I visited a maker of clamping equipment for car-body lines. They want a pneumatic flange gripper, sold through dealers to firms that build panel-handling frames. Dealers want it working from the box, without flow valves to set.

**Gripping**
- The sheet flange stands square to the gripper's length and is 0.7 to 5 mm thick. It is located against a face that does not move.
- Two pairs of toothed tips, 34 mm apart, with the M8 threads and 13 mm hexagons that users stock.
- 1,400 N total grip on 4 to 8 bar. Payload 14 kg, with a factor of four against slipping at friction 0.2.
- Opens 22.5° and leaves the way free for a flange entering from straight ahead. At most 0.5 s each way.
- If the air fails, the panel stays held. A person must then be able to free it by hand.

**Fitting in**
- Mount: four M10 screws on a 30 mm square, with four 6 mm dowels between them, centred 65 mm from the gripper's axis.
- Aimed by hand about its long axis, at least ±45°, readable in 15° steps.
- G1/8 air ports. 24 V DC, with "open" and "closed" signals on one four-pin M12 plug.
- Aimed straight, at most 265 mm long and 170 mm wide with its plug. At most 80 mm high closed and 105 mm open. At most 3.2 kg.

**Life**
- Weld spatter all round. Three million cycles, with regreasing but without replacing the mechanism.

**Business**
- 600 a year, at a factory cost of €320 or less.
- They are a machining and grinding shop. There is no money for dies or moulds, and one fitter builds and sets each gripper at a bench.

---

**What the panel does to the gripper**

1. **Load cases.** Two gripped faces resist 2 × 0.2 × 1,400 = 560 N. The payload with its factor asks 14 × 9.81 × 4 = 549 N. At that friction the panel slips at 560 N, but teeth that bite let it pull harder. The other cases are full grip at 4 bar, a hard closing stroke at 8 bar, and no air.

2. **An arm that comes round from below.** Two fixed tips stand on the nose and locate the panel. An L-shaped arm reaches under the nose and pulls two tips back against them. A straight sliding jaw would be simpler, but it would stay in the flange's way. Swinging 22.5° about a pivot 54 mm behind and 33.5 mm below the moving teeth takes them 9 mm forward and 23 mm down, below the fixed tips.

**Getting 1,400 N from 4 bar, and keeping it at zero**

3. **A cam between piston and arm.** The grip needs 1,400 × 33.5 mm = 47 N·m.
   - A 40 mm piston gives 503 N at 4 bar. A plain lever would have to be 93 mm long, more than the whole height allowed when closed, and would let go without air.
   - A toggle locks, but passes its centre at one point. A cam can have a flat land, so the piston's end position is not critical.

4. **The cam's curve.** The stroke is 18 mm. A steep part swings the arm. A ramp of 25 mm radius then closes the tips by 0.75 mm, more than the 0.6 mm that I estimate the arm springs. The last 2 mm are a land lying 1° past centre. The drive pin has a 17 mm lever, so the grip loads it with 47/0.017 = 2,760 N, of which sin 1° (48 N) presses the piston home. Holding does not rely on friction.

5. **Bore.** Teeth drag on the sheet while closing, so I design the pin for 3,500 N. I estimate that the ramp then needs 2.5 bar on a 40 mm piston, or 314 N. A 32 mm piston gives 322 N at 4 bar, which leaves nothing for seals.

6. **Everything in the cam rolls.** A plain pin with friction of 0.1 against slot and track would need 2 × 0.1 × 3,500 = 700 N, more than 4 bar gives. So the 12 mm pin turns in a needle bearing in the rod end and rolls in the arm's slots. Needle-borne 16 mm rollers on its ends run in the head's tracks. Each arm plate takes 1,750 N over 8 mm of width. On the ramp's flank (19 mm radius) that is about 1,300 MPa, so pin and slot are hardened. The pin and the slot's land are also ground.

7. **Arm.** Two 8.6 mm plates of 42CrMo4 straddle the rod end. The lower leg is 13 mm deep and lies 55 mm below the tips. It sees 77 N·m across both plates, about 165 MPa with the direct pull. Each plate turns on a needle bearing and a short pin, which carries about 2,000 N.

**A head that is also the track**

8. **Steel, in two halves.** Aluminium would need hardened inserts. The mass limit leaves room for steel, and the cost aim favours C45, whose tracks can be induction hardened in place. Splitting the head lengthwise makes its cavity 14.5 mm deep from the joint face, instead of a long slot milled from the nose.

9. **Spatter.** Round cheeks cover most of the arm's hubs, and a curved filler between the plates closes the gap. Side plates cover the tracks and keep rollers and pivot pins in.

**Aiming it on the frame**

10. **Swivel.** The bracket turns on a hardened 42 mm ring, locked by two M8 cone-point screws in its V groove. A split clamp would need ears for its cross screw, since only 6.5 mm of wall stands beyond the ring. The bracket's far corners give the set screws about 12 mm of thread. Four M4 screws clamp the head to the ring with about 20 kN, which opens at about 180 N·m. A panel that slips at friction 0.2 applies 560 N × 107 mm = 60 N·m. At 1,750 N of grip the joint would open at friction 180/75 × 0.2 = 0.48, so the teeth's hold must be measured, and larger screws fitted if it is higher.

**Ends of stroke, release and signals**

11. **Speed.** Each chamber breathes through a 1 mm drilling, a fixed throttle, so there is no valve to set. Polyurethane buffers end both strokes.

12. **Release.** A plunger in the nose stands 1 mm off a lug on the rod end and pushes it back 5.5 mm, past the 2 mm land.

13. **Signals.** A bought two-position inductive cartridge costs less than own electronics at 600 a year. It reads the far roller's end across 0.5 mm. "Closed" comes 1 mm before the stroke's end, already on the land. Its leads stay inside, and no cable crosses a driven joint. Hoses and sensor cable need slack for the swivel.

**Making it without dies**

- Head halves, nose plate, rod end, filler, carrier and bracket: milled from bar. The head halves share one mirrored shape, apart from some of their holes.
- Arm plates: laser-cut oversize, milled, hardened along the slot, then ground.
- Side plates: laser-cut aluminium.
- Pins, rollers and swivel ring: turned, hardened and ground. The pins need a fillet at each journal's root.
- Tips, collars and release plunger: turned steel, with the tips' teeth milled and hardened.
- Cylinder parts: turned aluminium. The tube is hard anodised and the steel rod chromed.
- Buffers: turned from polyurethane rod, which needs no mould.
- Bought: needle bearings, rod bush, seals, wear ring, dowels, screws, nuts, clip and sensor cartridge.

**One fitter's order of work**

1. Press the ring onto the front flange's neck, and the bush and dowel into the flange. Fit the rod seal and O-ring. Pass it through the bracket and fit the set screws.
2. Close the empty head and bolt it to the flange through its open nose.
3. Slide in the arm and pin it from both sides.
4. Insert the rod end from the front and the piston with its rod from the rear, and screw them together.
5. With the piston home and the arm shut, push the drive pin through. Add greased rollers, side plates and sensor.
6. Fit tube, rear cap, nose and carrier. Set the tips on a sample sheet.

For service, the side plates come off to regrease the cam, the fixed tips unscrew with the arm open, and the moving tips once the carrier is unbolted.

**Check against the brief**

- Fixed locating face, tip threads and spacing: met. The M8 tips have 13 mm hexagons and stand 34 mm apart, the fixed pair on the nose.
- Flange 0.7 to 5 mm: met. The tips adjust from 0 to 7 mm.
- Grip of 1,400 N at 4 to 8 bar: to be tested, since the 2.5 bar is an estimate, and so are the 3.5 bar that the thickest flange of a run needs.
- Payload 14 kg: to be tested. With the load shared by both pairs of tips, friction allows 560/(4 × 9.81) = 14.3 kg at full grip. Set 0.6 mm under the sheet, tips that are 0.1 mm slack would leave 1,170 N and a factor of 2 × 0.2 × 1,170/(14 × 9.81) = 3.4. Set 0.65 mm under it, they leave 1,280 N and a factor of 3.7, which still misses the four. Up to 0.05 mm of slack keeps it. Bracket and swivel lock are to be proof-loaded.
- Opening 22.5° with a clear way in: met. The open carrier's top lies 9 mm below the fixed tips' collars.
- 0.5 s each way: to be tested. I expect 18 mm at 80 mm/s, about 0.23 s.
- Held without air: met, as the land presses the piston home with 48 N at full grip. Hand release: to be tested. I expect about 110 N, a firm push, and 125 N on the thickest flange of a run.
- Mount, ports, supply, signals and plug: met. Four 10.5 mm holes on a 30 mm square with 6 mm dowel holes between, 65 mm from the axis; G1/8; 10 to 30 V; both signals on one four-pin M12.
- Working from the box: no flow valves to set, but the tips need setting to each sheet. Whether dealers take that must be asked of the buyer.
- Aim: met, with marks every 15° to ±45°.
- Size: met when aimed straight. 238 mm long at worst, 152 mm wide, 71 mm high closed and 92 mm open, against 265, 170, 80 and 105 mm.
- Mass: about 2.7 kg estimated, within 3.2 kg. To be weighed.
- Spatter: mechanism covered but not sealed, to be tested. The cartridge's plastic housing stands bare and needs a metal guard. Three million cycles: to be tested.
- Cost: not costed. Parts and hours must be priced against the €320 before release. Bar stock, C45 tracks, mirrored halves and the bought cartridge serve it.

Trade-offs, the first three still open:
- The grip follows the tip setting, by about 1,400 × 0.1/0.6 = 233 N for each 0.1 mm. Tips must be set for each sheet. At 0.6 mm under its thickness they would give full grip with no reserve, and tips set slack still report "closed" and could drop the panel. So they are set 0.65 mm under the thinnest flange of the run, measured with a micrometer, which leaves 0.05 mm for errors. A 0.7 mm flange then leaves 0.05 mm between the empty tips, and at 0.65 mm they meet. Each setting must be checked with a feeler gauge between the empty tips, with the piston home and the arm pressed open. Slack tips must also keep "closed" off, as the plug has no free pin. A load-measuring pivot pin could do that without a cable across the arm's joint, but isn't in the model yet.
- Flanges in a run may be up to 0.1 mm thicker than the thinnest, errors included. With the piston home, the tips then stand closed by 0.75 mm against the sheet. The land has given back 2 × sin 1° × 33.5/19 = 0.06 mm by then, so they pass through 0.81 mm. That is more than the ramp's 0.75 mm, and they meet the sheet just before the ramp. For that moment the grip peaks at 1,400 × 0.81/0.6 = 1,890 N, with about 223 MPa in the arm. The grip that stays is 1,400 × 0.75/0.6 = 1,750 N, and the loads worked out for 1,400 N grow by a quarter: about 4,400 N on the pin, 1,450 MPa on the ramp's flank, 205 MPa in the arm and 75 N·m on the swivel. The tips also meet the sheet where the slot is steeper, so closing needs about 2.5 × 1.25^1.5 = 3.5 bar. At 4 bar that leaves 0.5 bar, or 63 N, for the seals. If the buyer's runs vary by more than 0.1 mm, which is still to be asked, the ramp must be longer and the arm softer.
- A sheet much thicker than the setting stalls the piston. "Closed" then stays off, which at least reports it. A doubled thin sheet may still lock, and then goes unnoticed. Unless the buyer confirms that the cell finds doubled sheets, the gripper needs a sensor for them.
- The 1 mm drillings need filtered air and must not be opened up.

design.py (build123d, millimetres) builds the pieces and their assembly, and ends with product, the parts list, where each made piece names the folder of its shop programs. Its other words: bodies: what moves as one, the first standing still; joins: how the copies of a body hold; joints: a tree, each at 0 in the pose drawn; after: joints that move first; holds_by: the pair that keeps a setting, or hand, or load; flexible: thin and springy; stops: copies that meet at the end of a range; followers: pushed along until they touch; cables: drawn only; order: each copy with the way it comes from, and how far; show: about six seconds of the product at work; stands: false if it is held, hung or bolted down; mounted: what a wall, door or bench holds; comes_out: pulls right out; pushed: stays until it is moved on; yearly: how many are made in a year; spec: the ratings, loads, sizes and flows of such a product; drives: what moves each axis; tools: tool points with their payload. Part 1 of 2:

FILE: design.py
"""Pneumatic flange gripper: 40 mm bore, one cam-driven arm that opens 22.5 degrees, two pairs of tips.

X runs forward along the cylinder from the head's rear face, the bracket points to -Y and the arm hangs at -Z.
"""
from math import cos, pi, radians, sin, sqrt, tan

from build123d import *


AXIS_HEIGHT = 42.5  # the closed arm is the lowest point
SQUARE = 55  # section of head, bracket and cylinder caps
HALF = SQUARE / 2
LEAD = 0.5  # lead-in of bores and spigots
SMALL_LEAD = 0.3
SEAL_LEAD_L, SEAL_LEAD_ANGLE = 2.5, 20  # lead-in for the moving seals, ISO 3601-2
SEAL_LEAD = SEAL_LEAD_L * tan(radians(SEAL_LEAD_ANGLE))
RUN_FIT = 0.03  # clearance of running fits, interference of pressed pins
BUSH_GRIP = 0.05  # bought bushes are this much larger than their H7 seats
CUP_GRIP = 0.02  # the N6 seats of drawn-cup needle bearings are this much under size, the loose cups as much over
DOWEL_D, DOWEL_L, DOWEL_SEAT, DOWEL_ROOM = 4, 10, 6, 4.5  # pressed to the floor of one hole, free in the other
PORT_D = 9.728  # G1/8, ISO 228
THREADS = {4: (0.7, 3.3), 5: (0.8, 4.2), 6: (1.0, 5.0), 8: (1.25, 6.8), PORT_D: (0.907, 8.8)}  # pitch, tap drill
CLEARANCE = {4: 4.5, 5: 5.5, 6: 6.6, 8: 8.2}
SINK = {4: 9.5, 5: 11.7}  # countersinks for ISO 10642
SUNK = 0.25  # their heads lie this far under the face
DRILL_POINT = 140
REAM_STOCK, REAM_RUN_ON = 0.2, 0.7
RELIEF_D, RELIEF_W = 6.2, 2.5  # at the end of an M8 thread
MARK_W, MARK_DEPTH = 0.8, 0.3

# Swivel bracket
BRACKET_T, BRACKET_CORNER = 15, 8
MOUNT_Y, MOUNT_PITCH = -65, 30
MOUNT_SCREW_D, MOUNT_DOWEL_D = 10.5, 6  # for M10 screws and ISO 8734 dowels
BRACKET_END = MOUNT_Y - HALF
SWIVEL_D, SWIVEL_PLAY, SWIVEL_FIT = 42, 0.1, 0.06  # the bracket turns on a hardened steel ring
VEE_DEPTH, VEE_FLOOR, SET_SCREW_L, SET_SCREW_FLAT = 2, 1.5, 14, 2  # the cone of an ISO 4027 M8 bears on both flanks
SET_SCREW_ANGLES = (-45, 45)  # in the two far corners, where the bracket's wall is thicker
ROPE_Y, ROPE_DEPTH = -39, 12  # M8 for a safety rope or hose clip
TICKS = [(0, 31, 42), (15, 31, 42), (30, 33, 38), (45, 33, 37)]  # angle, inner and outer radius

# Cylinder
BORE = 40
BORE_STOCK = 0.05  # room for the hard anodising, which is polished to 40 H9
STROKE = 18  # the buffer gives up to 0.6 more when the piston strikes it
TUBE_D, TUBE_L, TUBE_SEAT, SLIP_FIT = 45, 37, 5, 0.05
TUBE_CORD, CORD_GROOVE_W, CORD_GROOVE_DEPTH, CORD_LAND = 1.5, 2, 1.2, 1.5
CAP_ROUND_D, FLANGE_T, CAP_T = 65, 20, 18
TIE_PITCH, TIE_L, TIE_DEPTH = 40, 50, 14
NOTCH_DEPTH, NOTCH_R = 7.5, 5
PORT_DEPTH, AIRWAY_D, AIRWAY_Y = 8, 1, 18  # each airway is a fixed throttle that keeps the arm from slamming
FLANGE_PORT, CAP_PORT = 12.5, 11  # from the face that takes the tube
NECK_D, NECK_L, NECK_SEAT, NECK_GRIP = 34, 1.5, 1.7, 0.04  # the neck is pressed into the swivel ring and pilots the head
NECK_SCREW_R, NECK_SCREW_ANGLE, NECK_SCREW_L, NECK_TAP_DEPTH = 13.5, 40, 16, 12  # four M4 draw the head onto the ring's face
NECK_DOWEL_Y, NECK_DOWEL_SUNK = -NECK_SCREW_R, 1
ROD_D, ROD_L, ROD_STUD_L, ROD_CHROME = 16, 40, 12, 0.015
SPIGOT_D, SPIGOT_L, SPIGOT_ROOM, PISTON_SCREW_L, ROD_TAP_DEPTH = 12, 6, 0.5, 20, 15  # the piston seats on the rod's shoulder
BUSH_D, BUSH_L, PASSAGE_D = 20, 12, 18
SEAL_D, SEAL_L, SEAL_START, SEAL_GROOVE_W, SEAL_MOUTH_D = 24, 5.5, 7, 6, 22.5
PISTON_D, PISTON_L, PISTON_HUB_D, PISTON_HUB_L = 39.6, 12, 20, 3
PISTON_SEAL_W, PISTON_GROOVE_D, PISTON_GROOVE_W = 3.25, 31, 3.5  # for a 40 x 31 pneumatic piston seal
WEAR_GROOVE_D, RING_T, RING_W, RING_LAND = 36.95, 1.5, 4, 1.3
BUFFER_D, BUFFER_BORE, BUFFER_SEAT, BUFFER_GRIP = 26, 14, 4, 0.1  # 95 Shore A
BEAD_D, BEAD_W, BEAD_GROOVE_W = 26.8, 1.4, 1.5  # snaps the buffer into the cap
CLOSING_BUFFER_D, HUB_PLAY = 32, 0.1  # 95 Shore A; it catches the piston when the cam snaps over centre
HUB_GROOVE_D, HUB_GROOVE_W = 19.2, 1.3  # for the closing buffer's bead
ROD_GROUND_D = ROD_D - RUN_FIT - 2 * ROD_CHROME
RING_L = BRACKET_T + 2 * SWIVEL_PLAY
FLANGE_X = -RING_L - FLANGE_T
TUBE_X = FLANGE_X + TUBE_SEAT
CAP_X = TUBE_X - TUBE_L + TUBE_SEAT
PISTON_X = TUBE_X - PISTON_HUB_L - PISTON_L
BUFFER_L = TUBE_L + BUFFER_SEAT - PISTON_L - PISTON_HUB_L - STROKE  # sets the opening angle
WEAR_START = PISTON_L - RING_LAND - RING_W
HUB_GROOVE_START = PISTON_L + (PISTON_HUB_L - HUB_GROOVE_W) / 2
HUB_BEAD_W = HUB_GROOVE_W - HUB_PLAY

# Head: two halves
HEAD_L, HEAD_CHAMFER, HEAD_EDGE = 82, 7, 0.6
SLOT_W = 29
CHEEK_CENTRE, CHEEK_R, CHEEK_BLEND = (51, -6.5), 34.5, 5.7
ROOM_REAR, ROOM_TOP, ROOM_FLOOR, FLOOR_END, ROOM_R = 10.5, 20.5, -25.5, 38, 6
BROW_X, BROW_Z = 59, 12.5  # ahead of the arm's tail the roof is thick enough for a cross screw
SCREW_SEAT_X, SCREW_SEAT_H, SCREW_SEAT_R = 7.5, 24.6, 3  # flat for the neck screws' heads
PINCH_X, PINCH_Z, PINCH_L, PINCH_HEAD_D, PINCH_HEAD_DEPTH, PINCH_FREE = 6, 17.5, 45, 9.5, 5.5, 10
BROW_SCREW_AT, BROW_SCREW_L, BROW_HEAD_D, BROW_HEAD_DEPTH, BROW_TAP_DEPTH = (63, 16), 30, 7.5, 4.5, 9  # under the side plate
HEAD_DOWELS = [(20, 24), (74, 22)]
PLATE_L, PLATE_H, PLATE_T, PLATE_R, PLATE_GAP = 78, 40, 3.4, 1, 0.3
PLATE_SCREWS, PLATE_SCREW_L, PLATE_TAP_DEPTH = [(34, 14), (70.5, 14), (70.5, -14)], 10, 9
SENSOR_PLATE_SCREWS = [(x, -z) for x, z in PLATE_SCREWS]
ARROWS, ARROW_X = [(0, 11, 6, 2), (18, 5.5, 2.5, 1.2), (-18, 5.5, 2.5, 1.2)], 3  # height, length, barb's length and spread

# Nose
NOSE_W, NOSE_CHAMFER, NOSE_T = 54, 7.5, 7
LEDGE_T, LEDGE_Z, LEDGE_R, NOSE_EDGE = 15, 8.5, 2.3, 0.5
NOSE_DOWEL_Y, NOSE_DOWEL_Z = 21, -10  # one in each head half: the nose plate ties the cheeks
NOSE_SCREWS, NOSE_SCREW_L, NOSE_TAP_DEPTH, NOSE_RECESS = [(23, 0), (20.5, -20)], 16, 11, 0.6
PLUNGER_Z, PLUNGER_D, PLUNGER_HEAD_D, PLUNGER_HEAD_T, PLUNGER_TRAVEL = -20, 6, 10, 2, 6.5
CLIP_GROOVE_D, CLIP_GROOVE_W, CLIP_T, PLUNGER_TAIL = 4, 0.75, 0.7, 2  # DIN 6799
TIP_PITCH, TIP_Z = 34, 19
TIP_AF, TIP_HEAD_D, TIP_HEAD_T, TIP_BEVEL = 13, 14.8, 4.5, 1
PAD_D, PAD_H, TOOTH_PITCH, TOOTH_H = 10, 1.5, 3, 1.4
FIXED_SHANK_L, MOVING_SHANK_L = 16, 31
COLLAR_D, COLLAR_T = 16, 4
NUT_H, NUT_HEX_H = 8, 6.2

# Arm and carrier
OPENING = 22.5
PIVOT, PIVOT_D, PIVOT_FIT, PIVOT_TAP_DEPTH = (60, -14.5), 10, 0.02, 7  # a short pin in each wall, under the side plates
ARM_T, SIDE_PLAY, HUB_R, BLEND_R = 8.6, 0.1, 24, 4.2
ARM_BOTTOM, ARM_INSIDE, ARM_REAR, ARM_FRONT, ARM_TOP = -42.5, -29.5, 126, 140, 4.5
HEEL_X, HEEL_ANGLE, HEEL_R = 73.5, 35, 4
THROAT_X, THROAT_ANGLE, BACK_ANGLE = 81.5, 60, 35
KNEE_OUT, KNEE_OUT_R, KNEE_IN, KNEE_IN_R, ARM_END_CHAMFER = 15, 13, 7, 7, 3
BOLT_AT, BOLT_L = ((ARM_REAR + ARM_FRONT) / 2, -2.5), 40
FILLER_R, FILLER_ANGLES, FILLER_CORNER = 13.5, (198, 312), 2
ARM_DOWEL_R, ARM_DOWEL_ANGLES, ARM_DOWEL_D, ARM_DOWEL_L = 18.5, (218, 292), 5, 24  # the dowels end well inside the plates
BAR_W, BAR_X, BAR_T, BAR_BOTTOM, BAR_TOP, BAR_FILLET = 51, 120, 10, 10.5, 28, 3.05
CARRIER_FRONT, CARRIER_BOTTOM, CARRIER_SHOULDER, CARRIER_STEP, CARRIER_EDGE = 145.5, -13, 9.5, 1.8, 1
SCALLOP_R, SCALLOP_FILLET, RECESS_R, RECESS_TOP, RECESS_PLAY = 12, 2.3, 3, 5.3, 0.05
ARM_W = SLOT_W - 2 * SIDE_PLAY
ARM_GAP = ARM_W - 2 * ARM_T
TIP_GAP = BAR_X - HEAD_L - LEDGE_T - COLLAR_T - 2 * (TIP_HEAD_T + PAD_H)

# Cam drive: the drive pin rolls in the arm's slots, and is borne by two rollers that run in the head's tracks
PIN_X, PIN_D, JOURNAL_D, JOURNAL_ROOT = 43, 12, 8, 0.5
CUP_D, CUP_L, EYE_CUP_D, EYE_CUP_L = 12, 8, 16, 10  # HN0808 in rollers and arm plates, HK1210 in the rod end
LAND_ANGLE, LAND_L, LAND_OVERRUN = -1, 2, 1.5  # the land lies past centre: the grip presses the piston home, with or without air
RAMP_R, RAMP_ANGLE = 25, 12  # the ramp is 5.7 long and closes the tips by 0.75, more than the arm springs
BEND_R, BEND_ANGLE = 14, 55
SLOT_OVERRUN = 1.3  # for the buffer's give
CAM_PLAY, CAM_RELIEF, CAM_END_PLAY = 0.04, 1, 0.2  # the slot is close where the arm is shut; its opening flank leans back from there, in degrees
TAIL_R, TAIL_ANGLE, TAIL_BLEND = 9, 67, 18
ROD_END_H, EYE_R, FINGER_TOP, LUG_T, LUG_BOTTOM, LUG_GAP, LUG_R, ROD_END_TAP_DEPTH = 13, 11, 1, 4.2, -23, 1, 4.2, 14
ROLLER_D, ROLLER_RIM_L, TARGET_D, POCKET_D, POCKET_L, END_PLAY = 16, 9, 15, 9, 1.5, 0.2
TRACK_ENDS, TRACK_RELIEF_D = (21, 48.5), 16.8  # the reliefs let the wheel run out, and keep steel away from the sensing heads
TRACK_H = ROLLER_D + RUN_FIT
ROLLER_Y = ARM_W / 2 + JOURNAL_ROOT
ROLLER_L = HALF - END_PLAY - ROLLER_Y
PIN_END = ROLLER_Y + CUP_L + POCKET_L - SIDE_PLAY
ROD_END_X, ROD_END_W = TUBE_X + ROD_L, ARM_GAP - 2 * SIDE_PLAY
LUG_X = HEAD_L - PLUNGER_TAIL - LUG_GAP  # clear of the plunger when the closing buffer gives

# The bought sensor cartridge reads the far roller's closed end
CLOSED_POINT, OPEN_POINT = LAND_L / 2, 2.5  # stroke still to go when the target's edge crosses a head's middle: "closed" is on the land
WINDOW_H, SENSOR_TRIM = 9, 1  # the window's edges keep the roller in; slotted ears trim the switching point
SENSOR_SCREWS, SENSOR_SCREW_L = (7, 65), 16
SENSOR_BODY_L, SENSOR_H, SENSOR_T, SENSOR_EAR_T, SENSOR_WALL = 46, 18, 16, 5, 1.5
SENSOR_X = sum(SENSOR_SCREWS) / 2
PROBE_W, PROBE_L, PROBE_Y = 5, 8, 27.8  # 1.5 of range, across a gap of 0.5
BOARD_T, BOARD_LEVEL = 1, 10
PLUG_D, PLUG_L, PLUG_X = 12, 13, 24
LED_D, LED_XS = 3, (40, 46, 52)

FRONT, REAR, FAR, NEAR, TOP, BOTTOM = (1, 0, 0), (-1, 0, 0), (0, 1, 0), (0, -1, 0), (0, 0, 1), (0, 0, -1)


def polar(centre, radius, angle):
    return centre[0] + radius * cos(radians(angle)), centre[1] + radius * sin(radians(angle))


def meet(a, a_angle, b, b_angle):
    """Where the lines through a and b, at those angles, cross."""
    across = (b[0] - a[0]) * sin(radians(b_angle)) - (b[1] - a[1]) * cos(radians(b_angle))
    return polar(a, across / sin(radians(b_angle - a_angle)), a_angle)


def facing(way, *points):
    """Places whose Z looks that way."""
    return [Plane(origin=point, z_dir=way).location for point in points]


def side_view(y):
    """The plane at y, with X and Z as its axes; it looks toward -Y."""
    return Plane.XZ.offset(-y)


def half_section(*corners):
    """The section of a round piece about Z, from (diameter, z) corners."""
    with BuildSketch(Plane.XZ) as section:
        Polygon(*[(d / 2, z) for d, z in corners], align=None)
    return section.sketch


def round_cut(*corners):
    """Cuts a round hole along -Z at the current places, from the (diameter, depth) corners of its wall."""
    wall = [(0, 0), *[(d, -depth) for d, depth in corners]]
    if wall[-1][0]:
        wall.append((0, wall[-1][1]))
    section = Face(Wire.make_polygon([(d / 2, 0, z) for d, z in wall]))
    add(Solid.revolve(section, 360, Axis.Z), mode=Mode.SUBTRACT)


def point_of(d):
    return d / 2 / tan(radians(DRILL_POINT / 2))


def drill_depth(d, depth):
    """A blind thread is drilled three pitches deeper than it is tapped."""
    return depth + 3 * THREADS[d][0]


def through_hole(d, depth, lead=LEAD, exit_lead=0):
    far_end = [(d, depth - exit_lead), (d + 2 * exit_lead, depth)] if exit_lead else [(d, depth)]
    round_cut(*([(d + 2 * lead, 0)] if lead else []), (d, lead), *far_end)


def drilled_hole(d, depth):
    round_cut((d, 0), (d, depth), (0, depth + point_of(d)))


def reamed_hole(d, depth, lead=SMALL_LEAD):
    core, floor = round(d - REAM_STOCK, 1), depth + REAM_RUN_ON
    round_cut((d + 2 * lead, 0), (d, lead), (d, depth), (core, depth), (core, floor), (0, floor + point_of(core)))


def dowel_fit(pressed, sunk=0):
    """The diameter and depth of a dowel's hole; a sunk dowel is pressed so much deeper."""
    return (DOWEL_D - RUN_FIT, DOWEL_SEAT + sunk) if pressed else (DOWEL_D + RUN_FIT, DOWEL_ROOM - sunk)


def dowel_hole(pressed, sunk=0):
    reamed_hole(*dowel_fit(pressed, sunk))


def tapped_hole(d, depth, lead=SMALL_LEAD):
    core, floor = THREADS[d][1], drill_depth(d, depth)
    round_cut((d + 2 * lead, 0), (d, lead), (d, depth), (core, depth), (core, floor), (0, floor + point_of(core)))


def countersunk_hole(d, depth, recess=0):
    mouth = [(SINK[d], 0), (SINK[d], recess)] if recess else [(SINK[d], 0)]
    round_cut(*mouth, (CLEARANCE[d], recess + (SINK[d] - CLEARANCE[d]) / 2), (CLEARANCE[d], depth))


def octagon(width, height, corner):
    with BuildSketch() as outline:
        Rectangle(width, height)
        chamfer(outline.vertices(), corner)
    return outline.sketch


def strokes(lines, plane):
    """Engraved lines."""
    with BuildSketch(plane) as marks:
        for a, b in lines:
            middle = (Vector(a) + Vector(b)) / 2
            SlotCenterPoint(middle, b, MARK_W)
    return marks.sketch


def nearest(vertices, *points):
    return [vertices.sort_by_distance(point)[0] for point in points]


def sleeve(outside, inside, length, edge):
    with BuildPart() as part:
        with BuildSketch():
            Circle(outside / 2)
            Circle(inside / 2, mode=Mode.SUBTRACT)
        extrude(amount=length)
        chamfer(part.edges().filter_by(GeomType.CIRCLE), edge)
    return part.part


MOUNT_SCREWS = [(MOUNT_Y + i * MOUNT_PITCH / 2, k * MOUNT_PITCH / 2) for i, k in ((-1, -1), (-1, 1), (1, 1), (1, -1))]
MOUNT_DOWELS = [polar((MOUNT_Y, 0), MOUNT_PITCH / 2, angle) for angle in range(0, 360, 90)]
TICK_LINES = [[polar((0, 0), r, 180 + angle) for r in radii] for a, *radii in TICKS for angle in sorted({a, -a})]
SET_SCREW_WAYS = [(0, *polar((0, 0), 1, angle)) for angle in SET_SCREW_ANGLES]
CORNER_R = (SQUARE - BRACKET_CORNER) / sqrt(2)
TIES = [(i * TIE_PITCH / 2, k * TIE_PITCH / 2) for i, k in ((-1, -1), (-1, 1), (1, 1), (1, -1))]
PINCHES = [(PINCH_X, PINCH_Z), (PINCH_X, -PINCH_Z)]
NECK_SCREWS = [(side * y, z) for side in (-1, 1) for y, z in (polar((0, 0), NECK_SCREW_R, way * NECK_SCREW_ANGLE) for way in (-1, 1))]
NOSE_DOWELS = [(side * NOSE_DOWEL_Y, NOSE_DOWEL_Z) for side in (-1, 1)]
NOSE_HOLES = [(side * y, z) for side in (-1, 1) for y, z in NOSE_SCREWS]
TIP_YS = (-TIP_PITCH / 2, TIP_PITCH / 2)
ARM_DOWELS = [polar(PIVOT, ARM_DOWEL_R, angle) for angle in ARM_DOWEL_ANGLES]
ARROW_LINES = [[(ARROW_X, z), (ARROW_X + run, z + rise)] for z, length, barb, spread in ARROWS for run, rise in ((length, 0), (barb, spread), (barb, -spread))]
PROBE_XS = [PIN_X - STROKE + OPEN_POINT - (TARGET_D / 2 - SMALL_LEAD), PIN_X - CLOSED_POINT + (TARGET_D / 2 - SMALL_LEAD)]
TOOTH_GAPS = [(k - 1.5) * TOOTH_PITCH for k in range(4)]

# Where the drive pin stands in the arm's slot, with the arm shut and open
CAM_SHUT, CAM_R = (PIN_X, -CAM_PLAY / 2), (PIN_D + CAM_PLAY) / 2
CAM_START = polar(CAM_SHUT, LAND_OVERRUN, LAND_ANGLE)
CAM_OPEN = polar(polar(PIVOT, PIN_X - STROKE - PIVOT[0], OPENING), -PIVOT[1], OPENING + 90)
CAM_END = polar(CAM_OPEN, -SLOT_OVERRUN, TAIL_ANGLE)


def make_swivel_bracket():
    with BuildPart() as part:
        with BuildSketch(Plane.YZ):
            with Locations(((BRACKET_END + HALF) / 2, 0)):
                add(octagon(HALF - BRACKET_END, SQUARE, BRACKET_CORNER))
        extrude(amount=-BRACKET_T)
        chamfer(part.faces().filter_by(Axis.X).edges(), LEAD)
        for d, places in ((SWIVEL_D, [(0, 0)]), (MOUNT_SCREW_D, MOUNT_SCREWS), (MOUNT_DOWEL_D, MOUNT_DOWELS)):
            with Locations(*facing(FRONT, *[(0, y, z) for y, z in places])):
                through_hole(d, BRACKET_T, LEAD, LEAD)
        for way in SET_SCREW_WAYS:
            with Locations(*facing(way, Vector(-BRACKET_T / 2, 0, 0) + Vector(way) * CORNER_R)):
                through_hole(8, CORNER_R / 2, SMALL_LEAD)
        with Locations((-BRACKET_T / 2, ROPE_Y, HALF)):
            tapped_hole(8, ROPE_DEPTH)
        extrude(strokes(TICK_LINES, Plane.YZ), amount=MARK_DEPTH, both=True, mode=Mode.SUBTRACT)
    return part.part


# Flange and cap are drawn about Z, from the face that takes the tube; their Y is the gripper's
SEAT_WALL = [(TUBE_D + 2 * LEAD, 0), (TUBE_D, LEAD), (TUBE_D, TUBE_SEAT)]
FLANGE_L = FLANGE_T + RING_L + NECK_L
SEAL_END = SEAL_START + SEAL_GROOVE_W
BUSH_END = SEAL_END + BUSH_L  # the bush's rear face backs the seal


def cord_groove(diameter, start, width=CORD_GROOVE_W, depth=CORD_GROOVE_DEPTH):
    """The section of an O-ring groove; a negative depth sinks it into a shaft."""
    return half_section((diameter, start), (diameter + 2 * depth, start), (diameter + 2 * depth, start + width), (diameter, start + width))


def cap_features(port_z, length):
    """What flange and cap share: four flats, the tube's O-ring groove, and an air port with its drilling."""
    Box(SQUARE, SQUARE, 2 * length, mode=Mode.INTERSECT)
    revolve(cord_groove(TUBE_D, CORD_LAND), Axis.Z, mode=Mode.SUBTRACT)
    with Locations(*facing(FAR, (0, HALF, port_z))):
        tapped_hole(PORT_D, PORT_DEPTH)
    with Locations(*facing(BOTTOM, (0, AIRWAY_Y, TUBE_SEAT))):
        drilled_hole(AIRWAY_D, port_z - TUBE_SEAT)


def make_front_flange():
    outside = [(CAP_ROUND_D, 0), (CAP_ROUND_D, FLANGE_T), (NECK_D, FLANGE_T), (NECK_D, FLANGE_L - SMALL_LEAD), (NECK_D - 2 * SMALL_LEAD, FLANGE_L)]
    inside = [*SEAT_WALL, (SEAL_MOUTH_D + 2 * LEAD, TUBE_SEAT), (SEAL_MOUTH_D, TUBE_SEAT + LEAD), (SEAL_MOUTH_D, SEAL_END),
              (BUSH_D + 2 * SMALL_LEAD, SEAL_END), (BUSH_D, SEAL_END + SMALL_LEAD), (BUSH_D, BUSH_END), (PASSAGE_D, BUSH_END),
              (PASSAGE_D, FLANGE_L - SMALL_LEAD), (PASSAGE_D + 2 * SMALL_LEAD, FLANGE_L)]
    with BuildPart() as part:
        revolve(half_section(*outside, *inside[::-1]), Axis.Z)
        revolve(cord_groove(BUSH_D, SEAL_START, SEAL_GROOVE_W, (SEAL_D - BUSH_D) / 2), Axis.Z, mode=Mode.SUBTRACT)
        cap_features(FLANGE_PORT, FLANGE_L)
        with Locations(*facing(BOTTOM, *TIES)):
            tapped_hole(5, TIE_DEPTH)
        with Locations(*[(z, y, FLANGE_L) for y, z in NECK_SCREWS]):
            tapped_hole(4, NECK_TAP_DEPTH)
        with Locations((0, NECK_DOWEL_Y, FLANGE_L)):
            dowel_hole(pressed=True, sunk=NECK_DOWEL_SUNK)
    return part.part


def make_swivel_ring():
    """The journal of the swivel, clamped between flange and head; its groove is harder than the set screws."""
    d, middle, spread = SWIVEL_D - SWIVEL_FIT, RING_L / 2, VEE_FLOOR / 2 + VEE_DEPTH
    floor = d - 2 * VEE_DEPTH
    with BuildPart() as part:
        add(sleeve(d, NECK_D - NECK_GRIP, RING_L, LEAD))
        vee = half_section((d, middle - spread), (floor, middle - VEE_FLOOR / 2), (floor, middle + VEE_FLOOR / 2), (d, middle + spread))
        revolve(vee, Axis.Z, mode=Mode.SUBTRACT)
    return part.part


def make_rear_cap():
    floor = TUBE_SEAT + BUFFER_SEAT
    inside = [*SEAT_WALL, (BUFFER_D + 2 * LEAD, TUBE_SEAT), (BUFFER_D, TUBE_SEAT + LEAD), (BUFFER_D, floor), (0, floor)]
    notch = TIE_PITCH / 2 - NOTCH_R + HALF / 2
    with BuildPart() as part:
        revolve(half_section((CAP_ROUND_D, 0), (CAP_ROUND_D, CAP_T), (0, CAP_T), *inside[::-1]), Axis.Z)
        revolve(cord_groove(BUFFER_D, floor - BEAD_GROOVE_W, BEAD_GROOVE_W, (BEAD_D - BUFFER_D) / 2), Axis.Z, mode=Mode.SUBTRACT)
        cap_features(CAP_PORT, CAP_T)
        with BuildSketch(Plane.XY.offset(CAP_T)):
            with GridLocations(2 * notch, 2 * notch, 2, 2):
                RectangleRounded(HALF, HALF, NOTCH_R)
        extrude(amount=-NOTCH_DEPTH, mode=Mode.SUBTRACT)
        with Locations(*TIES):
            Hole(CLEARANCE[5] / 2)
    return part.part


def make_cylinder_tube():
    d, bore = TUBE_D - SLIP_FIT, BORE + BORE_STOCK
    end = [(bore, SEAL_LEAD_L), (bore + 2 * SEAL_LEAD, 0), (d - 2 * LEAD, 0), (d, LEAD)]
    with BuildPart() as part:
        revolve(half_section(*end, *[(dia, TUBE_L - z) for dia, z in end[::-1]]), Axis.Z)
    return part.part


def make_opening_buffer():
    with BuildPart() as part:
        with BuildSketch():
            Circle((BUFFER_D + BUFFER_GRIP) / 2)
        extrude(amount=BUFFER_L)
        with BuildSketch():
            Circle(BEAD_D / 2)
        extrude(amount=BEAD_W)
        Hole(BUFFER_BORE / 2)
        ends = part.faces().sort_by(Axis.Z)
        chamfer(ends[0].edges() + ends[-1].edges(), LEAD)
    return part.part


def make_closing_buffer():
    """Lies round the piston's hub, either way up; the bead in its bore snaps into the hub's groove."""
    with BuildPart() as part:
        add(sleeve(CLOSING_BUFFER_D, PISTON_HUB_D + HUB_PLAY, PISTON_HUB_L, SMALL_LEAD))
        with BuildSketch(Plane.XY.offset(PISTON_HUB_L / 2)):
            Circle((PISTON_HUB_D + HUB_PLAY) / 2)
            Circle((HUB_GROOVE_D + HUB_PLAY) / 2, mode=Mode.SUBTRACT)
        extrude(amount=HUB_BEAD_W / 2, both=True)
    return part.part


def make_piston():
    length = PISTON_L + PISTON_HUB_L
    with BuildPart() as part:
        with BuildSketch():
            Circle(PISTON_D / 2)
        extrude(amount=PISTON_L)
        chamfer(part.edges().filter_by(GeomType.CIRCLE), SMALL_LEAD)
        with BuildSketch(Plane.XY.offset(PISTON_L)):
            Circle(PISTON_HUB_D / 2)
        extrude(amount=PISTON_HUB_L)
        chamfer(part.edges().group_by(Axis.Z)[-1], LEAD)
        for start, width, d in ((RING_LAND, PISTON_GROOVE_W, PISTON_GROOVE_D), (WEAR_START, RING_W, WEAR_GROOVE_D), (HUB_GROOVE_START, HUB_GROOVE_W, HUB_GROOVE_D)):
            revolve(cord_groove(PISTON_D, start, width, (d - PISTON_D) / 2), Axis.Z, mode=Mode.SUBTRACT)
        with Locations((0, 0, length)):
            through_hole(SPIGOT_D, SPIGOT_L + SPIGOT_ROOM)
            Hole(CLEARANCE[6] / 2)
    return part.part


def stud(root, length):
    """The (diameter, z) corners of an M8 stud with its relief, from z = root to its end."""
    rise = (8 - RELIEF_D) / 2
    return [(RELIEF_D, root), (RELIEF_D, root + RELIEF_W), (8, root + RELIEF_W), (8, root + length - rise), (RELIEF_D, root + length), (0, root + length)]


def make_piston_rod():
    d, spigot = ROD_GROUND_D, SPIGOT_D - RUN_FIT
    with BuildPart() as part:
        revolve(half_section((0, -SPIGOT_L), (spigot - 2 * LEAD, -SPIGOT_L), (spigot, LEAD - SPIGOT_L), (spigot, 0), (d, 0),
                             (d, ROD_L - SEAL_LEAD_L), (d - 2 * SEAL_LEAD, ROD_L), *stud(ROD_L, ROD_STUD_L)), Axis.Z)
        revolve(cord_groove(spigot, -(SPIGOT_L + CORD_GROOVE_W) / 2, depth=-CORD_GROOVE_DEPTH), Axis.Z, mode=Mode.SUBTRACT)
        with Locations(*facing(BOTTOM, (0, 0, -SPIGOT_L))):
            tapped_hole(6, ROD_TAP_DEPTH)
    return part.part


def make_rod_end():
    """Its eye carries the drive pin; its finger reaches between the pivot pins to a lug that the release plunger pushes."""
    h = ROD_END_H / 2
    eye = [(PIN_X + way * sqrt(EYE_R**2 - z**2), z) for way, z in ((-1, h), (-1, -h), (1, -h), (1, FINGER_TOP))]
    with BuildPart() as part:
        with BuildSketch(Plane.XZ) as outline:
            Polygon((ROD_END_X, -h), (LUG_X - LUG_T, -h), (LUG_X - LUG_T, LUG_BOTTOM), (LUG_X, LUG_BOTTOM), (LUG_X, FINGER_TOP),
                    (PIN_X, FINGER_TOP), (PIN_X, h), (ROD_END_X, h), align=None)
            with Locations((PIN_X, 0)):
                Circle(EYE_R)
            fillet(nearest(outline.vertices(), (LUG_X - LUG_T, -h), (LUG_X, FINGER_TOP), *eye), LUG_R)
        extrude(amount=ROD_END_W / 2, both=True)
        with Locations(*facing(NEAR, (PIN_X, -ROD_END_W / 2, 0))):
            through_hole(EYE_CUP_D - CUP_GRIP, ROD_END_W, LEAD, LEAD)
        with Locations(*facing(REAR, (ROD_END_X, 0, 0))):
            tapped_hole(8, ROD_END_TAP_DEPTH)
    return part.part


def journal(body_d, shoulder, end):
    """The (diameter, z) corners of a pin's journal for an HN0808, from the body's chamfer to the end."""
    return [(body_d, shoulder - SMALL_LEAD), (body_d - 2 * SMALL_LEAD, shoulder), (JOURNAL_D, shoulder), (JOURNAL_D, end - LEAD), (JOURNAL_D - 2 * LEAD, end), (0, end)]


def journal_roots(part, *levels):
    return [edge for edge in part.edges().filter_by(GeomType.CIRCLE) if abs(edge.radius - JOURNAL_D / 2) < 1e-6 and any(abs(edge.arc_center.Z - z) < 1e-6 for z in levels)]


def make_drive_pin():
    """Ground h5: it is the inner race of three needle bearings, and the cam's roller."""
    end = journal(PIN_D, ARM_W / 2, PIN_END)
    with BuildPart() as part:
        revolve(half_section(*[(d, -z) for d, z in end[::-1]], *end), Axis.Z)
        fillet(journal_roots(part, -ARM_W / 2, ARM_W / 2), JOURNAL_ROOT)
    return part.part


def make_pivot_pin():
    """Lies between its bearing and the side plate; the thread is for drawing it out."""
    d = PIVOT_D - PIVOT_FIT
    with BuildPart() as part:
        revolve(half_section((0, 0), (d - 2 * SMALL_LEAD, 0), (d, SMALL_LEAD), *journal(d, ROLLER_L, ROLLER_L + ARM_T)), Axis.Z)
        fillet(journal_roots(part, ROLLER_L), JOURNAL_ROOT)
        with Locations(*facing(BOTTOM, (0, 0, 0))):
            tapped_hole(4, PIVOT_TAP_DEPTH)
    return part.part


def make_guide_roller():
    """A cup: its bearing stops on a shoulder, the pocket behind holds grease, and the closed end is the sensor's target."""
    seat, floor = CUP_D - CUP_GRIP, CUP_L + POCKET_L
    with BuildPart() as part:
        revolve(half_section((0, floor), (POCKET_D, floor), (POCKET_D, CUP_L), (seat, CUP_L), (seat, SMALL_LEAD), (seat + 2 * SMALL_LEAD, 0),
                             (ROLLER_D - 2 * SMALL_LEAD, 0), (ROLLER_D, SMALL_LEAD), (ROLLER_D, ROLLER_RIM_L),
                             (TARGET_D, ROLLER_RIM_L + (ROLLER_D - TARGET_D) / 2), (TARGET_D, ROLLER_L - SMALL_LEAD),
                             (TARGET_D - 2 * SMALL_LEAD, ROLLER_L), (0, ROLLER_L)), Axis.Z)
    return part.part


def track(height=TRACK_H):
    with BuildSketch() as outline:
        with Locations((TRACK_ENDS[0], 0)):
            Rectangle(TRACK_ENDS[1] - TRACK_ENDS[0], height, align=(Align.MIN, Align.CENTER))
        with Locations(*[(x, 0) for x in TRACK_ENDS]):
            Circle(TRACK_RELIEF_D / 2)
    return outline.sketch


def screw_seat():
    with BuildSketch() as outline:
        with Locations((SCREW_SEAT_X, 0)):
            RectangleRounded(HALF, SCREW_SEAT_H + 2 * SCREW_SEAT_R, SCREW_SEAT_R, align=(Align.MIN, Align.CENTER))
    return outline.sketch


def head_half(side):
    """What both halves share; side is -1 for the near one and 1 for the far one."""
    outward, inward, wall = (0, side, 0), (0, -side, 0), side * SLOT_W / 2
    run = sqrt(CHEEK_R**2 - (HALF + CHEEK_CENTRE[1]) ** 2)
    with BuildPart() as part:
        with BuildSketch(Plane.YZ):
            add(octagon(SQUARE, SQUARE, HEAD_CHAMFER))
        extrude(amount=HEAD_L)
        chamfer(part.faces().sort_by(Axis.X)[-1].edges(), HEAD_EDGE)
        split(bisect_by=Plane(origin=(0, 0, 0), z_dir=outward))

        # Cheek beside the arm's hub
        with BuildSketch(side_view(wall)) as cheek:
            with Locations(CHEEK_CENTRE):
                Circle(CHEEK_R)
            with Locations((HEAD_L / 2, 0)):
                Rectangle(HEAD_L, SQUARE)
            fillet(nearest(cheek.vertices(), (CHEEK_CENTRE[0] - run, -HALF), (CHEEK_CENTRE[0] + run, -HALF)), CHEEK_BLEND)
            with Locations((HEAD_L / 2, -SQUARE)):
                Rectangle(HEAD_L, SQUARE, mode=Mode.INTERSECT)
        extrude(amount=HALF - HEAD_CHAMFER - SLOT_W / 2, dir=outward)

        # Room for the cam, open to the front and below, and the roller's track through the wall
        with BuildSketch(Plane.XZ) as room:
            Polygon((ROOM_REAR, ROOM_FLOOR), (FLOOR_END, ROOM_FLOOR), (FLOOR_END, -SQUARE), (2 * HEAD_L, -SQUARE), (2 * HEAD_L, BROW_Z),
                    (BROW_X, BROW_Z), (BROW_X, ROOM_TOP), (ROOM_REAR, ROOM_TOP), align=None)
            fillet(nearest(room.vertices(), (ROOM_REAR, ROOM_FLOOR), (ROOM_REAR, ROOM_TOP), (BROW_X, ROOM_TOP)), ROOM_R)
            chamfer(nearest(room.vertices(), (BROW_X, BROW_Z), (FLOOR_END, ROOM_FLOOR)), 1)
            add(screw_seat())
        extrude(amount=SLOT_W / 2, both=True, mode=Mode.SUBTRACT)
        with BuildSketch(side_view(wall)):
            add(track())
        extrude(amount=HALF, dir=outward, mode=Mode.SUBTRACT)
        with Locations(*facing(inward, (PIVOT[0], wall, PIVOT[1]))):
            through_hole(PIVOT_D, HALF - SLOT_W / 2, SMALL_LEAD, SMALL_LEAD)

        # Joints with the flange, the other half and the nose plate
        with Locations(*facing(REAR, (0, 0, 0))):
            through_hole(NECK_D + SLIP_FIT, NECK_SEAT, SMALL_LEAD)
            through_hole(PASSAGE_D, ROOM_REAR, 0)
        with Locations(*facing(REAR, *[(0, y, z) for y, z in NECK_SCREWS])):
            through_hole(CLEARANCE[4], ROOM_REAR, 0)
        with Locations(*facing(inward, *[(x, 0, z) for x, z in HEAD_DOWELS])):
            dowel_hole(pressed=side < 0)
        with Locations(*facing(outward, *[(x, side * HALF, z) for x, z in PINCHES])):
            through_hole(PINCH_HEAD_D, PINCH_HEAD_DEPTH, 0)
        with Locations(*facing(FRONT, *[(HEAD_L, side * y, z) for y, z in NOSE_SCREWS])):
            tapped_hole(4, NOSE_TAP_DEPTH)
        with Locations(*facing(FRONT, (HEAD_L, side * NOSE_DOWEL_Y, NOSE_DOWEL_Z))):
            dowel_hole(pressed=True)
    return part.part


def make_near_head_half():
    with BuildPart() as part:
        add(head_half(-1))
        with Locations(*facing(FAR, *[(x, 0, z) for x, z in PINCHES])):
            through_hole(CLEARANCE[5], HALF, 0)
        with Locations(*facing(NEAR, (BROW_SCREW_AT[0], -HALF, BROW_SCREW_AT[1]))):
            CounterBoreHole(CLEARANCE[4] / 2, BROW_HEAD_D / 2, BROW_HEAD_DEPTH)
        with Locations(*facing(NEAR, *[(x, -HALF, z) for x, z in PLATE_SCREWS])):
            tapped_hole(4, PLATE_TAP_DEPTH)
        with Locations(*facing(REAR, (NECK_SEAT, NECK_DOWEL_Y, 0))):
            dowel_hole(pressed=False, sunk=NECK_DOWEL_SUNK)
    return part.part


def make_far_head_half():
    with BuildPart() as part:
        add(head_half(1))
        with Locations(*facing(NEAR, *[(x, 0, z) for x, z in PINCHES])):
            drilled_hole(CLEARANCE[5], PINCH_FREE)
            through_hole(5, HALF, 0)
        with Locations(*facing(NEAR, (BROW_SCREW_AT[0], 0, BROW_SCREW_AT[1]))):
            tapped_hole(4, BROW_TAP_DEPTH)
        with Locations(*facing(FAR, *[(x, HALF, z) for x, z in SENSOR_PLATE_SCREWS + [(x, 0) for x in SENSOR_SCREWS]])):
            tapped_hole(4, PLATE_TAP_DEPTH)
    return part.part


def sensor_window():
    with BuildSketch() as window:
        with Locations((sum(PROBE_XS) / 2, 0)):
            SlotCenterToCenter(PROBE_XS[1] - PROBE_XS[0] + 2 * SENSOR_TRIM, WINDOW_H)
    return window.sketch


def cover_plate():
    with BuildPart() as part:
        with BuildSketch():
            with Locations(((PLATE_L + PLATE_GAP) / 2, 0)):
                RectangleRounded(PLATE_L - PLATE_GAP, PLATE_H, PLATE_R)
        extrude(amount=PLATE_T)
        chamfer(part.edges().group_by(Axis.Z)[-1], SMALL_LEAD)
        with Locations(*[(x, y, PLATE_T) for x, y in PLATE_SCREWS]):
            countersunk_hole(4, PLATE_T)
    return part.part


def make_side_plate():
    """Its three index arrows point at the bracket's scale."""
    with BuildPart() as part:
        add(cover_plate())
        extrude(strokes(ARROW_LINES, Plane.XY.offset(PLATE_T)), amount=MARK_DEPTH, both=True, mode=Mode.SUBTRACT)
    return part.part


def make_sensor_plate():
    with BuildPart() as part:
        add(cover_plate())
        extrude(sensor_window(), amount=PLATE_T, mode=Mode.SUBTRACT)
        with Locations(*[(x, 0) for x in SENSOR_SCREWS]):
            Hole(CLEARANCE[4] / 2)
    return part.part


def make_nose_plate():
    with BuildPart() as part:
        with BuildSketch(Plane.YZ):
            add(octagon(NOSE_W, SQUARE, NOSE_CHAMFER))
        extrude(amount=LEDGE_T)
        with BuildSketch(Plane.XZ):
            with Locations((NOSE_T, LEDGE_Z)):
                RectangleRounded(SQUARE, SQUARE, LEDGE_R, align=(Align.MIN, Align.MAX))
        extrude(amount=HALF + 1, both=True, mode=Mode.SUBTRACT)
        ends = part.faces().sort_by(Axis.X)
        chamfer(ends[0].edges() + ends[-1].edges(), NOSE_EDGE)
        with Locations(*facing(REAR, *[(0, y, z) for y, z in NOSE_DOWELS])):
            dowel_hole(pressed=False)
        with Locations(*facing(FRONT, *[(NOSE_T, y, z) for y, z in NOSE_HOLES])):
            countersunk_hole(4, NOSE_T, NOSE_RECESS)
        with Locations(*facing(FRONT, (NOSE_T, 0, PLUNGER_Z))):
            through_hole(PLUNGER_D, NOSE_T, SMALL_LEAD)
        with Locations(*facing(FRONT, *[(LEDGE_T, y, TIP_Z) for y in (0, *TIP_YS)])):  # the middle hole is for a single tip
            through_hole(8, LEDGE_T)
    return part.part


def make_release_plunger():
    neck, d = NOSE_T + PLUNGER_TRAVEL, PLUNGER_D - SLIP_FIT
    with BuildPart() as part:
        with BuildSketch(Plane.XY.offset(neck)):
            Circle(PLUNGER_HEAD_D / 2)
        extrude(amount=PLUNGER_HEAD_T)
        chamfer(part.edges().group_by(Axis.Z)[-1], LEAD)
        with BuildSketch(Plane.XY.offset(neck)):
            Circle(d / 2)
        extrude(amount=-neck - PLUNGER_TAIL)
        chamfer(part.edges().group_by(Axis.Z)[0], SMALL_LEAD)
        revolve(cord_groove(d, -CLIP_GROOVE_W, CLIP_GROOVE_W, (CLIP_GROOVE_D - d) / 2), Axis.Z, mode=Mode.SUBTRACT)
    return part.part


def tip(shank):
    """An M8 screw whose hexagon head carries pyramid teeth; the shank points to +Z."""
    teeth = -TIP_HEAD_T - PAD_H
    with BuildPart() as part:
        revolve(half_section((0, teeth), (PAD_D, teeth), (PAD_D, -TIP_HEAD_T), (TIP_HEAD_D - 2 * TIP_BEVEL, -TIP_HEAD_T),
                             (TIP_HEAD_D, TIP_BEVEL - TIP_HEAD_T), (TIP_HEAD_D, 0), *stud(0, shank)), Axis.Z)
        with BuildSketch():
            RegularPolygon(TIP_AF / 2, 6, major_radius=False, rotation=30)
        extrude(amount=shank, both=True, mode=Mode.INTERSECT)
        for plane in (Plane.XZ, Plane.YZ):
            with BuildSketch(plane):
                with Locations(*[(gap, teeth) for gap in TOOTH_GAPS]):
                    Polygon((-TOOTH_H, 0), (TOOTH_H, 0), (0, TOOTH_H), align=None)
            extrude(amount=PAD_D, both=True, mode=Mode.SUBTRACT)
    return part.part


def make_fixed_tip():
    return tip(FIXED_SHANK_L)


def make_moving_tip():
    return tip(MOVING_SHANK_L)


def make_tip_collar():
    return sleeve(COLLAR_D, CLEARANCE[8], COLLAR_T, LEAD)


def cam_path(land_angle, end):
    """The drive pin's centre in the closed arm: land, ramp, bend, and a steep arc to the slot's end."""
    with BuildLine() as path:
        land = Line(polar(CAM_SHUT, LAND_OVERRUN, land_angle), polar(CAM_SHUT, -LAND_L, land_angle))
        ramp = JernArc(land @ 1, land % 1, RAMP_R, RAMP_ANGLE - LAND_ANGLE)
        bend = JernArc(ramp @ 1, ramp % 1, BEND_R, BEND_ANGLE - RAMP_ANGLE)
        TangentArc(bend @ 1, end, tangent=bend % 1)
    return path.wire()


def cam_flanks():
    """The closing flank, which bears the grip, and the opening flank."""
    paths = cam_path(LAND_ANGLE, polar(CAM_END, CAM_END_PLAY, TAIL_ANGLE - 90)), cam_path(LAND_ANGLE - CAM_RELIEF, CAM_END)
    return [path.offset_2d(CAM_R, side=side, closed=False) for path, side in zip(paths, (Side.LEFT, Side.RIGHT))]


def cam_slot():
    flanks = cam_flanks()
    with BuildSketch() as slot:
        with BuildLine():
            add(flanks)
            for end, way in ((CAM_START, LAND_ANGLE), (CAM_END, TAIL_ANGLE + 180)):
                a, b = [nearest(flank.vertices(), end)[0] for flank in flanks]
                ThreePointArc(a, polar(end, CAM_R, way), b)
        make_face()
    return slot.sketch


def arm_outline():
    throat, heel = (THROAT_X, ARM_INSIDE), (HEEL_X, ARM_BOTTOM)
    outer_knee = [(ARM_FRONT - KNEE_OUT, ARM_BOTTOM), (ARM_FRONT, ARM_BOTTOM + KNEE_OUT)]
    inner_knee = [(ARM_REAR, ARM_INSIDE + KNEE_IN), (ARM_REAR - KNEE_IN, ARM_INSIDE)]
    end = [(ARM_FRONT, ARM_TOP), (ARM_REAR, ARM_TOP)]

    # The tail keeps TAIL_R from the slot's ends; its back slopes over the pivot to the throat
    rear, back, under = polar(CAM_END, TAIL_R, TAIL_ANGLE + 90), polar(CAM_START, TAIL_R, 90 - BACK_ANGLE), CAM_END[1] - TAIL_R
    shoulder, nape = meet(back, -BACK_ANGLE, throat, -THROAT_ANGLE), meet(back, -BACK_ANGLE, (0, TAIL_R), 0)
    rump, tail_end = meet(rear, TAIL_ANGLE, (0, TAIL_R), 0), meet(rear, TAIL_ANGLE, (0, under), 0)
    with BuildSketch() as outline:
        with Locations(PIVOT):
            Circle(HUB_R)
        Polygon(PIVOT, *[polar(PIVOT, 2 * HUB_R, angle) for angle in (180, 240, 300)], align=None, mode=Mode.INTERSECT)
        Polygon(tail_end, (PIVOT[0], under), polar(heel, -HUB_R, -HEEL_ANGLE), heel, *outer_knee, *end, *inner_knee, throat, shoulder, nape, rump, align=None)
        fillet(nearest(outline.vertices(), *outer_knee), KNEE_OUT_R)
        fillet(nearest(outline.vertices(), *inner_knee, throat), KNEE_IN_R)
        fillet(nearest(outline.vertices(), tail_end, nape, shoulder), TAIL_R)
        fillet(nearest(outline.vertices(), rump), TAIL_BLEND)
        fillet(nearest(outline.vertices(), heel), HEEL_R)
        fillet(nearest(outline.vertices(), polar(PIVOT, HUB_R, 285), (PIVOT[0] - HUB_R, under)), BLEND_R)
        chamfer(nearest(outline.vertices(), *end), ARM_END_CHAMFER)
    return outline.sketch


def make_arm_plate():
    with BuildPart() as part:
        extrude(arm_outline(), amount=ARM_T)
        extrude(cam_slot(), amount=ARM_T, both=True, mode=Mode.SUBTRACT)
        chamfer(part.faces().filter_by(Axis.Z).edges(), SMALL_LEAD)
        for d, places in ((CUP_D - CUP_GRIP, [PIVOT]), (ARM_DOWEL_D + RUN_FIT, ARM_DOWELS), (CLEARANCE[8], [BOLT_AT])):
            with Locations(*[(x, y, ARM_T) for x, y in places]):
                through_hole(d, ARM_T, SMALL_LEAD, SMALL_LEAD)
    return part.part


def make_slot_filler():
    """Spaces the arm plates and keeps weld spatter out of the head."""
    first, last = FILLER_ANGLES
    with BuildPart() as part:
        with BuildSketch() as outline:
            with Locations(PIVOT):
                Circle(HUB_R)
                Circle(FILLER_R, mode=Mode.SUBTRACT)
            Polygon(PIVOT, *[polar(PIVOT, 2 * HUB_R, a) for a in (first, (first + last) / 2, last)], align=None, mode=Mode.INTERSECT)
            fillet(outline.vertices(), FILLER_CORNER)
        extrude(amount=ARM_GAP)
        with Locations(*[(x, y, ARM_GAP) for x, y in ARM_DOWELS]):
            through_hole(ARM_DOWEL_D - RUN_FIT, ARM_GAP, SMALL_LEAD, SMALL_LEAD)
    return part.part


def nut_scallop(side):
    with BuildPart() as part:
        with BuildSketch(Plane.YZ.offset(BAR_X + BAR_T)):
            with Locations((side * (TIP_PITCH + BAR_W) / 2, TIP_Z)):
                SlotCenterToCenter(BAR_W, 2 * SCALLOP_R)
        extrude(amount=BAR_W)
        fillet(part.edges().group_by(Axis.X)[0], SCALLOP_FILLET)
    return part.part

def make_tip_carrier():
    with BuildPart() as part:
        with BuildSketch(Plane.XZ):
            Polygon((BAR_X, 0), (BAR_X + CARRIER_STEP, 0), (BAR_X + CARRIER_STEP, CARRIER_BOTTOM), (CARRIER_FRONT, CARRIER_BOTTOM),
                    (CARRIER_FRONT, CARRIER_SHOULDER), (BAR_X + BAR_T, BAR_TOP), (BAR_X, BAR_TOP), align=None)
        extrude(amount=BAR_W / 2, both=True)
        with BuildSketch(Plane.YZ):
            add(octagon(BAR_W, 2 * BAR_TOP, CARRIER_EDGE))
        extrude(amount=CARRIER_FRONT, mode=Mode.INTERSECT)
        with BuildSketch(Plane.YZ.offset(BAR_X)):
            with Locations(*[(side * (ARM_W + BAR_W) / 2, BAR_BOTTOM - BAR_W / 2) for side in (-1, 1)]):
                RectangleRounded(BAR_W, BAR_W, BAR_FILLET)
        extrude(amount=BAR_W, mode=Mode.SUBTRACT)
        for side in (-1, 1):
            add(nut_scallop(side), mode=Mode.SUBTRACT)
            with BuildSketch(side_view(side * ARM_GAP / 2)):
                with Locations((BOLT_AT[0], RECESS_TOP - BAR_W / 2)):
                    RectangleRounded(ARM_FRONT - ARM_REAR + 2 * RECESS_PLAY, BAR_W, RECESS_R)
            extrude(amount=BAR_W, dir=(0, side, 0), mode=Mode.SUBTRACT)
        fillet(part.faces().sort_by(Axis.X)[-1].edges().sort_by(Axis.Z)[:3], CARRIER_EDGE)
        fillet([edge for face in part.faces().filter_by(Axis.Y).group_by(lambda f: round(abs(f.center().Y)))[-1] for edge in face.edges().filter_by(Axis.Z)], CARRIER_EDGE)
        with Locations(*facing(NEAR, (BOLT_AT[0], -ARM_GAP / 2, BOLT_AT[1]))):
            through_hole(CLEARANCE[8], ARM_GAP, 0)
        with Locations(*facing(REAR, *[(BAR_X, y, TIP_Z) for y in TIP_YS])):
            through_hole(8, BAR_T)
    return part.part


# Bought parts
def hex_socket(across, top, depth):
    with BuildSketch(Plane.XY.offset(top - depth)) as socket:
        RegularPolygon(across / 2, 6, major_radius=False)
    return socket.sketch


def make_cap_screw(d, length):
    """ISO 4762"""
    head, key = {4: (7, 3), 5: (8.5, 4), 6: (10, 5)}[d]
    with BuildPart() as part:
        revolve(half_section((0, -length), (0.8 * d, -length), (d, 0.1 * d - length), (d, 0), (head, 0), (head, 0.9 * d), (head - 0.2 * d, d), (0, d)), Axis.Z)
        extrude(hex_socket(key, d, 0.55 * d), amount=d, mode=Mode.SUBTRACT)
    return part.part


def make_countersunk_screw(d, length):
    """ISO 10642"""
    head, key = 2.24 * d, {4: 2.5, 5: 3}[d]
    with BuildPart() as part:
        revolve(half_section((0, -length), (0.8 * d, -length), (d, 0.1 * d - length), (d, (d - head) / 2), (head, 0), (0, 0)), Axis.Z)
        extrude(hex_socket(key, 0, 0.44 * d), amount=d, mode=Mode.SUBTRACT)
    return part.part


def make_set_screw():
    """ISO 4027 M8, cone point; the point stands on z = 0."""
    with BuildPart() as part:
        revolve(half_section((0, 0), (SET_SCREW_FLAT, 0), (8, (8 - SET_SCREW_FLAT) / 2), (8, SET_SCREW_L - LEAD), (7, SET_SCREW_L), (0, SET_SCREW_L)), Axis.Z)
        extrude(hex_socket(4, SET_SCREW_L, 4), amount=4, mode=Mode.SUBTRACT)
    return part.part


def hexagon_m8(height):
    with BuildPart() as part:
        revolve(half_section((0, 0), (12.9, 0), (15.2, 0.8), (15.2, height - 0.8), (12.9, height), (0, height)), Axis.Z)
        with BuildSketch():
            RegularPolygon(13 / 2, 6, major_radius=False)
        extrude(amount=height, mode=Mode.INTERSECT)
    return part.part


def make_cross_bolt():
    """ISO 4017 M8"""
    with BuildPart() as part:
        add(hexagon_m8(5.3))
        revolve(half_section((0, 0), (8, 0), (8, 0.6 - BOLT_L), (6.8, -BOLT_L), (5.5, -BOLT_L), (0, 0.5 - BOLT_L)), Axis.Z)
    return part.part


def make_lock_nut():
    """DIN 985 M8, with its nylon ring under a rolled rim."""
    with BuildPart() as part:
        add(hexagon_m8(NUT_HEX_H))
        with BuildSketch(Plane.XY.offset(NUT_HEX_H)):
            Circle(12.7 / 2)
        extrude(amount=NUT_H - NUT_HEX_H)
        fillet(part.edges().group_by(Axis.Z)[-1], 1.1)
        with Locations((0, 0, NUT_H)):
            CounterBoreHole(8 / 2, 10 / 2, 0.6)
    return part.part


def make_dowel(d, length):
    with BuildPart() as part:
        Cylinder(d / 2, length, align=(Align.CENTER, Align.CENTER, Align.MIN))
        chamfer(part.edges().filter_by(GeomType.CIRCLE), d / 10)
    return part.part


def make_e_clip():
    """DIN 6799 4"""
    with BuildPart() as part:
        with BuildSketch():
            Circle(9 / 2)
            Circle(CLIP_GROOVE_D / 2, mode=Mode.SUBTRACT)
            Rectangle(9, 3.3, align=(Align.MIN, Align.CENTER), mode=Mode.SUBTRACT)
        extrude(amount=CLIP_T)
    return part.part


def make_o_ring(bore, cord):
    with BuildPart() as part:
        Torus((bore + cord) / 2, cord / 2)
    return part.part


def make_rod_seal():
    """A U-cup whose lips, at z = 0, face the pressure and are drawn as wide as they spring."""
    lip = 1
    with BuildPart() as part:
        revolve(half_section((ROD_D - lip, 0), (ROD_D + 1.5, 0), ((ROD_D + SEAL_D) / 2, SEAL_L / 2), (SEAL_D - 1.5, 0), (SEAL_D + lip, 0),
                             (SEAL_D, SEAL_L / 2), (SEAL_D, SEAL_L), (ROD_D, SEAL_L), (ROD_D, SEAL_L / 2)), Axis.Z)
    return part.part


def make_piston_seal():
    """A narrow profile that seals both ways, drawn as wide as it springs."""
    depth = (BORE - PISTON_GROOVE_D) / 2 + 0.55
    with BuildPart() as part:
        with BuildSketch(Plane.XZ):
            with Locations(((PISTON_GROOVE_D + depth) / 2, 0)):
                SlotOverall(depth, PISTON_SEAL_W - 1)
            with Locations((PISTON_GROOVE_D / 2, 0)):
                RectangleRounded(depth / 2, PISTON_SEAL_W, 0.5, align=(Align.MIN, Align.CENTER))
        revolve(axis=Axis.Z)
    return part.part


def make_needle_bearing(bore, outside, length):
    """A drawn cup, ISO 3245; the bore is that under its needles when it is pressed in."""
    return sleeve(outside + CUP_GRIP, bore + RUN_FIT, length, JOURNAL_ROOT)


def make_wear_ring():
    with BuildPart() as part:
        with BuildSketch():
            Circle(WEAR_GROOVE_D / 2 + RING_T)
            Circle(WEAR_GROOVE_D / 2, mode=Mode.SUBTRACT)
            Rectangle(BORE, 1.5, align=(Align.MIN, Align.CENTER), mode=Mode.SUBTRACT)
        extrude(amount=RING_W - 0.1)
    return part.part


# The sensor cartridge's housing and board share an origin on the sensor plate's face, with Z pointing away from the head
SENSOR_Y = HALF + PLATE_T


def make_sensor_housing():
    with BuildPart() as part:
        with BuildSketch():
            with Locations((SENSOR_X, 0)):
                RectangleRounded(SENSOR_SCREWS[1] - SENSOR_SCREWS[0] + 10, SENSOR_H, 4)
        extrude(amount=SENSOR_EAR_T)
        with BuildSketch():
            with Locations((SENSOR_X, 0)):
                RectangleRounded(SENSOR_BODY_L, SENSOR_H, 2)
        extrude(amount=SENSOR_T)
        fillet(part.edges().group_by(Axis.Z)[-1], 1)
        with Locations((SENSOR_X, 0, SENSOR_T / 2)):
            Box(SENSOR_BODY_L - 2 * SENSOR_WALL, SENSOR_H - 2 * SENSOR_WALL, SENSOR_T - 2 * SENSOR_WALL, mode=Mode.SUBTRACT)
        with Locations(*[(x, 0) for x in PROBE_XS]):
            Box(PROBE_W, PROBE_W, SENSOR_T, mode=Mode.SUBTRACT)
        with BuildSketch():
            with Locations(*[(x, 0) for x in SENSOR_SCREWS]):
                SlotCenterToCenter(2 * SENSOR_TRIM, CLEARANCE[4])
        extrude(amount=SENSOR_EAR_T, mode=Mode.SUBTRACT)
        with Locations((PLUG_X, 0, SENSOR_T)):
            Hole(PLUG_D / 2, SENSOR_WALL)
        with Locations(*[(x, 0, SENSOR_T) for x in LED_XS]):
            Hole(LED_D / 2, SENSOR_WALL)
    return part.part


def make_sensor_board():
    with BuildPart() as part:
        with BuildSketch(Plane.XY.offset(BOARD_LEVEL)):
            with Locations((SENSOR_X, 0)):
                Rectangle(SENSOR_BODY_L - 2 * SENSOR_WALL, SENSOR_H - 2 * SENSOR_WALL)
        extrude(amount=BOARD_T)
        with BuildSketch(Plane.XY.offset(BOARD_LEVEL + BOARD_T)):
            with Locations((SENSOR_X + 8, 0)):
                with GridLocations(8, 9, 3, 2):
                    Rectangle(4, 3)
        extrude(amount=1.5)
    return part.part


def make_sensing_head():
    with BuildPart() as part:
        Box(PROBE_W, PROBE_W, PROBE_L, align=(Align.CENTER, Align.CENTER, Align.MIN))
        chamfer(part.edges().group_by(Axis.Z)[0], LEAD)
    return part.part


def make_sensor_plug():
    """M12 x 1, A-coded, four pins (IEC 61076-2-101)."""
    length = SENSOR_T - BOARD_LEVEL - BOARD_T + PLUG_L
    with BuildPart() as part:
        Cylinder(PLUG_D / 2, length, align=(Align.CENTER, Align.CENTER, Align.MIN))
        chamfer(part.edges().group_by(Axis.Z)[-1], LEAD)
        with BuildSketch(Plane.XY.offset(length)):
            Circle(8.3 / 2)
            with Locations((8.3 / 2, 0)):
                Circle(0.8, mode=Mode.SUBTRACT)
        extrude(amount=-9, mode=Mode.SUBTRACT)
        with BuildSketch(Plane.XY.offset(length - 9)):
            with PolarLocations(2.5, 4, 45):
                Circle(0.5)
        extrude(amount=6.5)
    return part.part
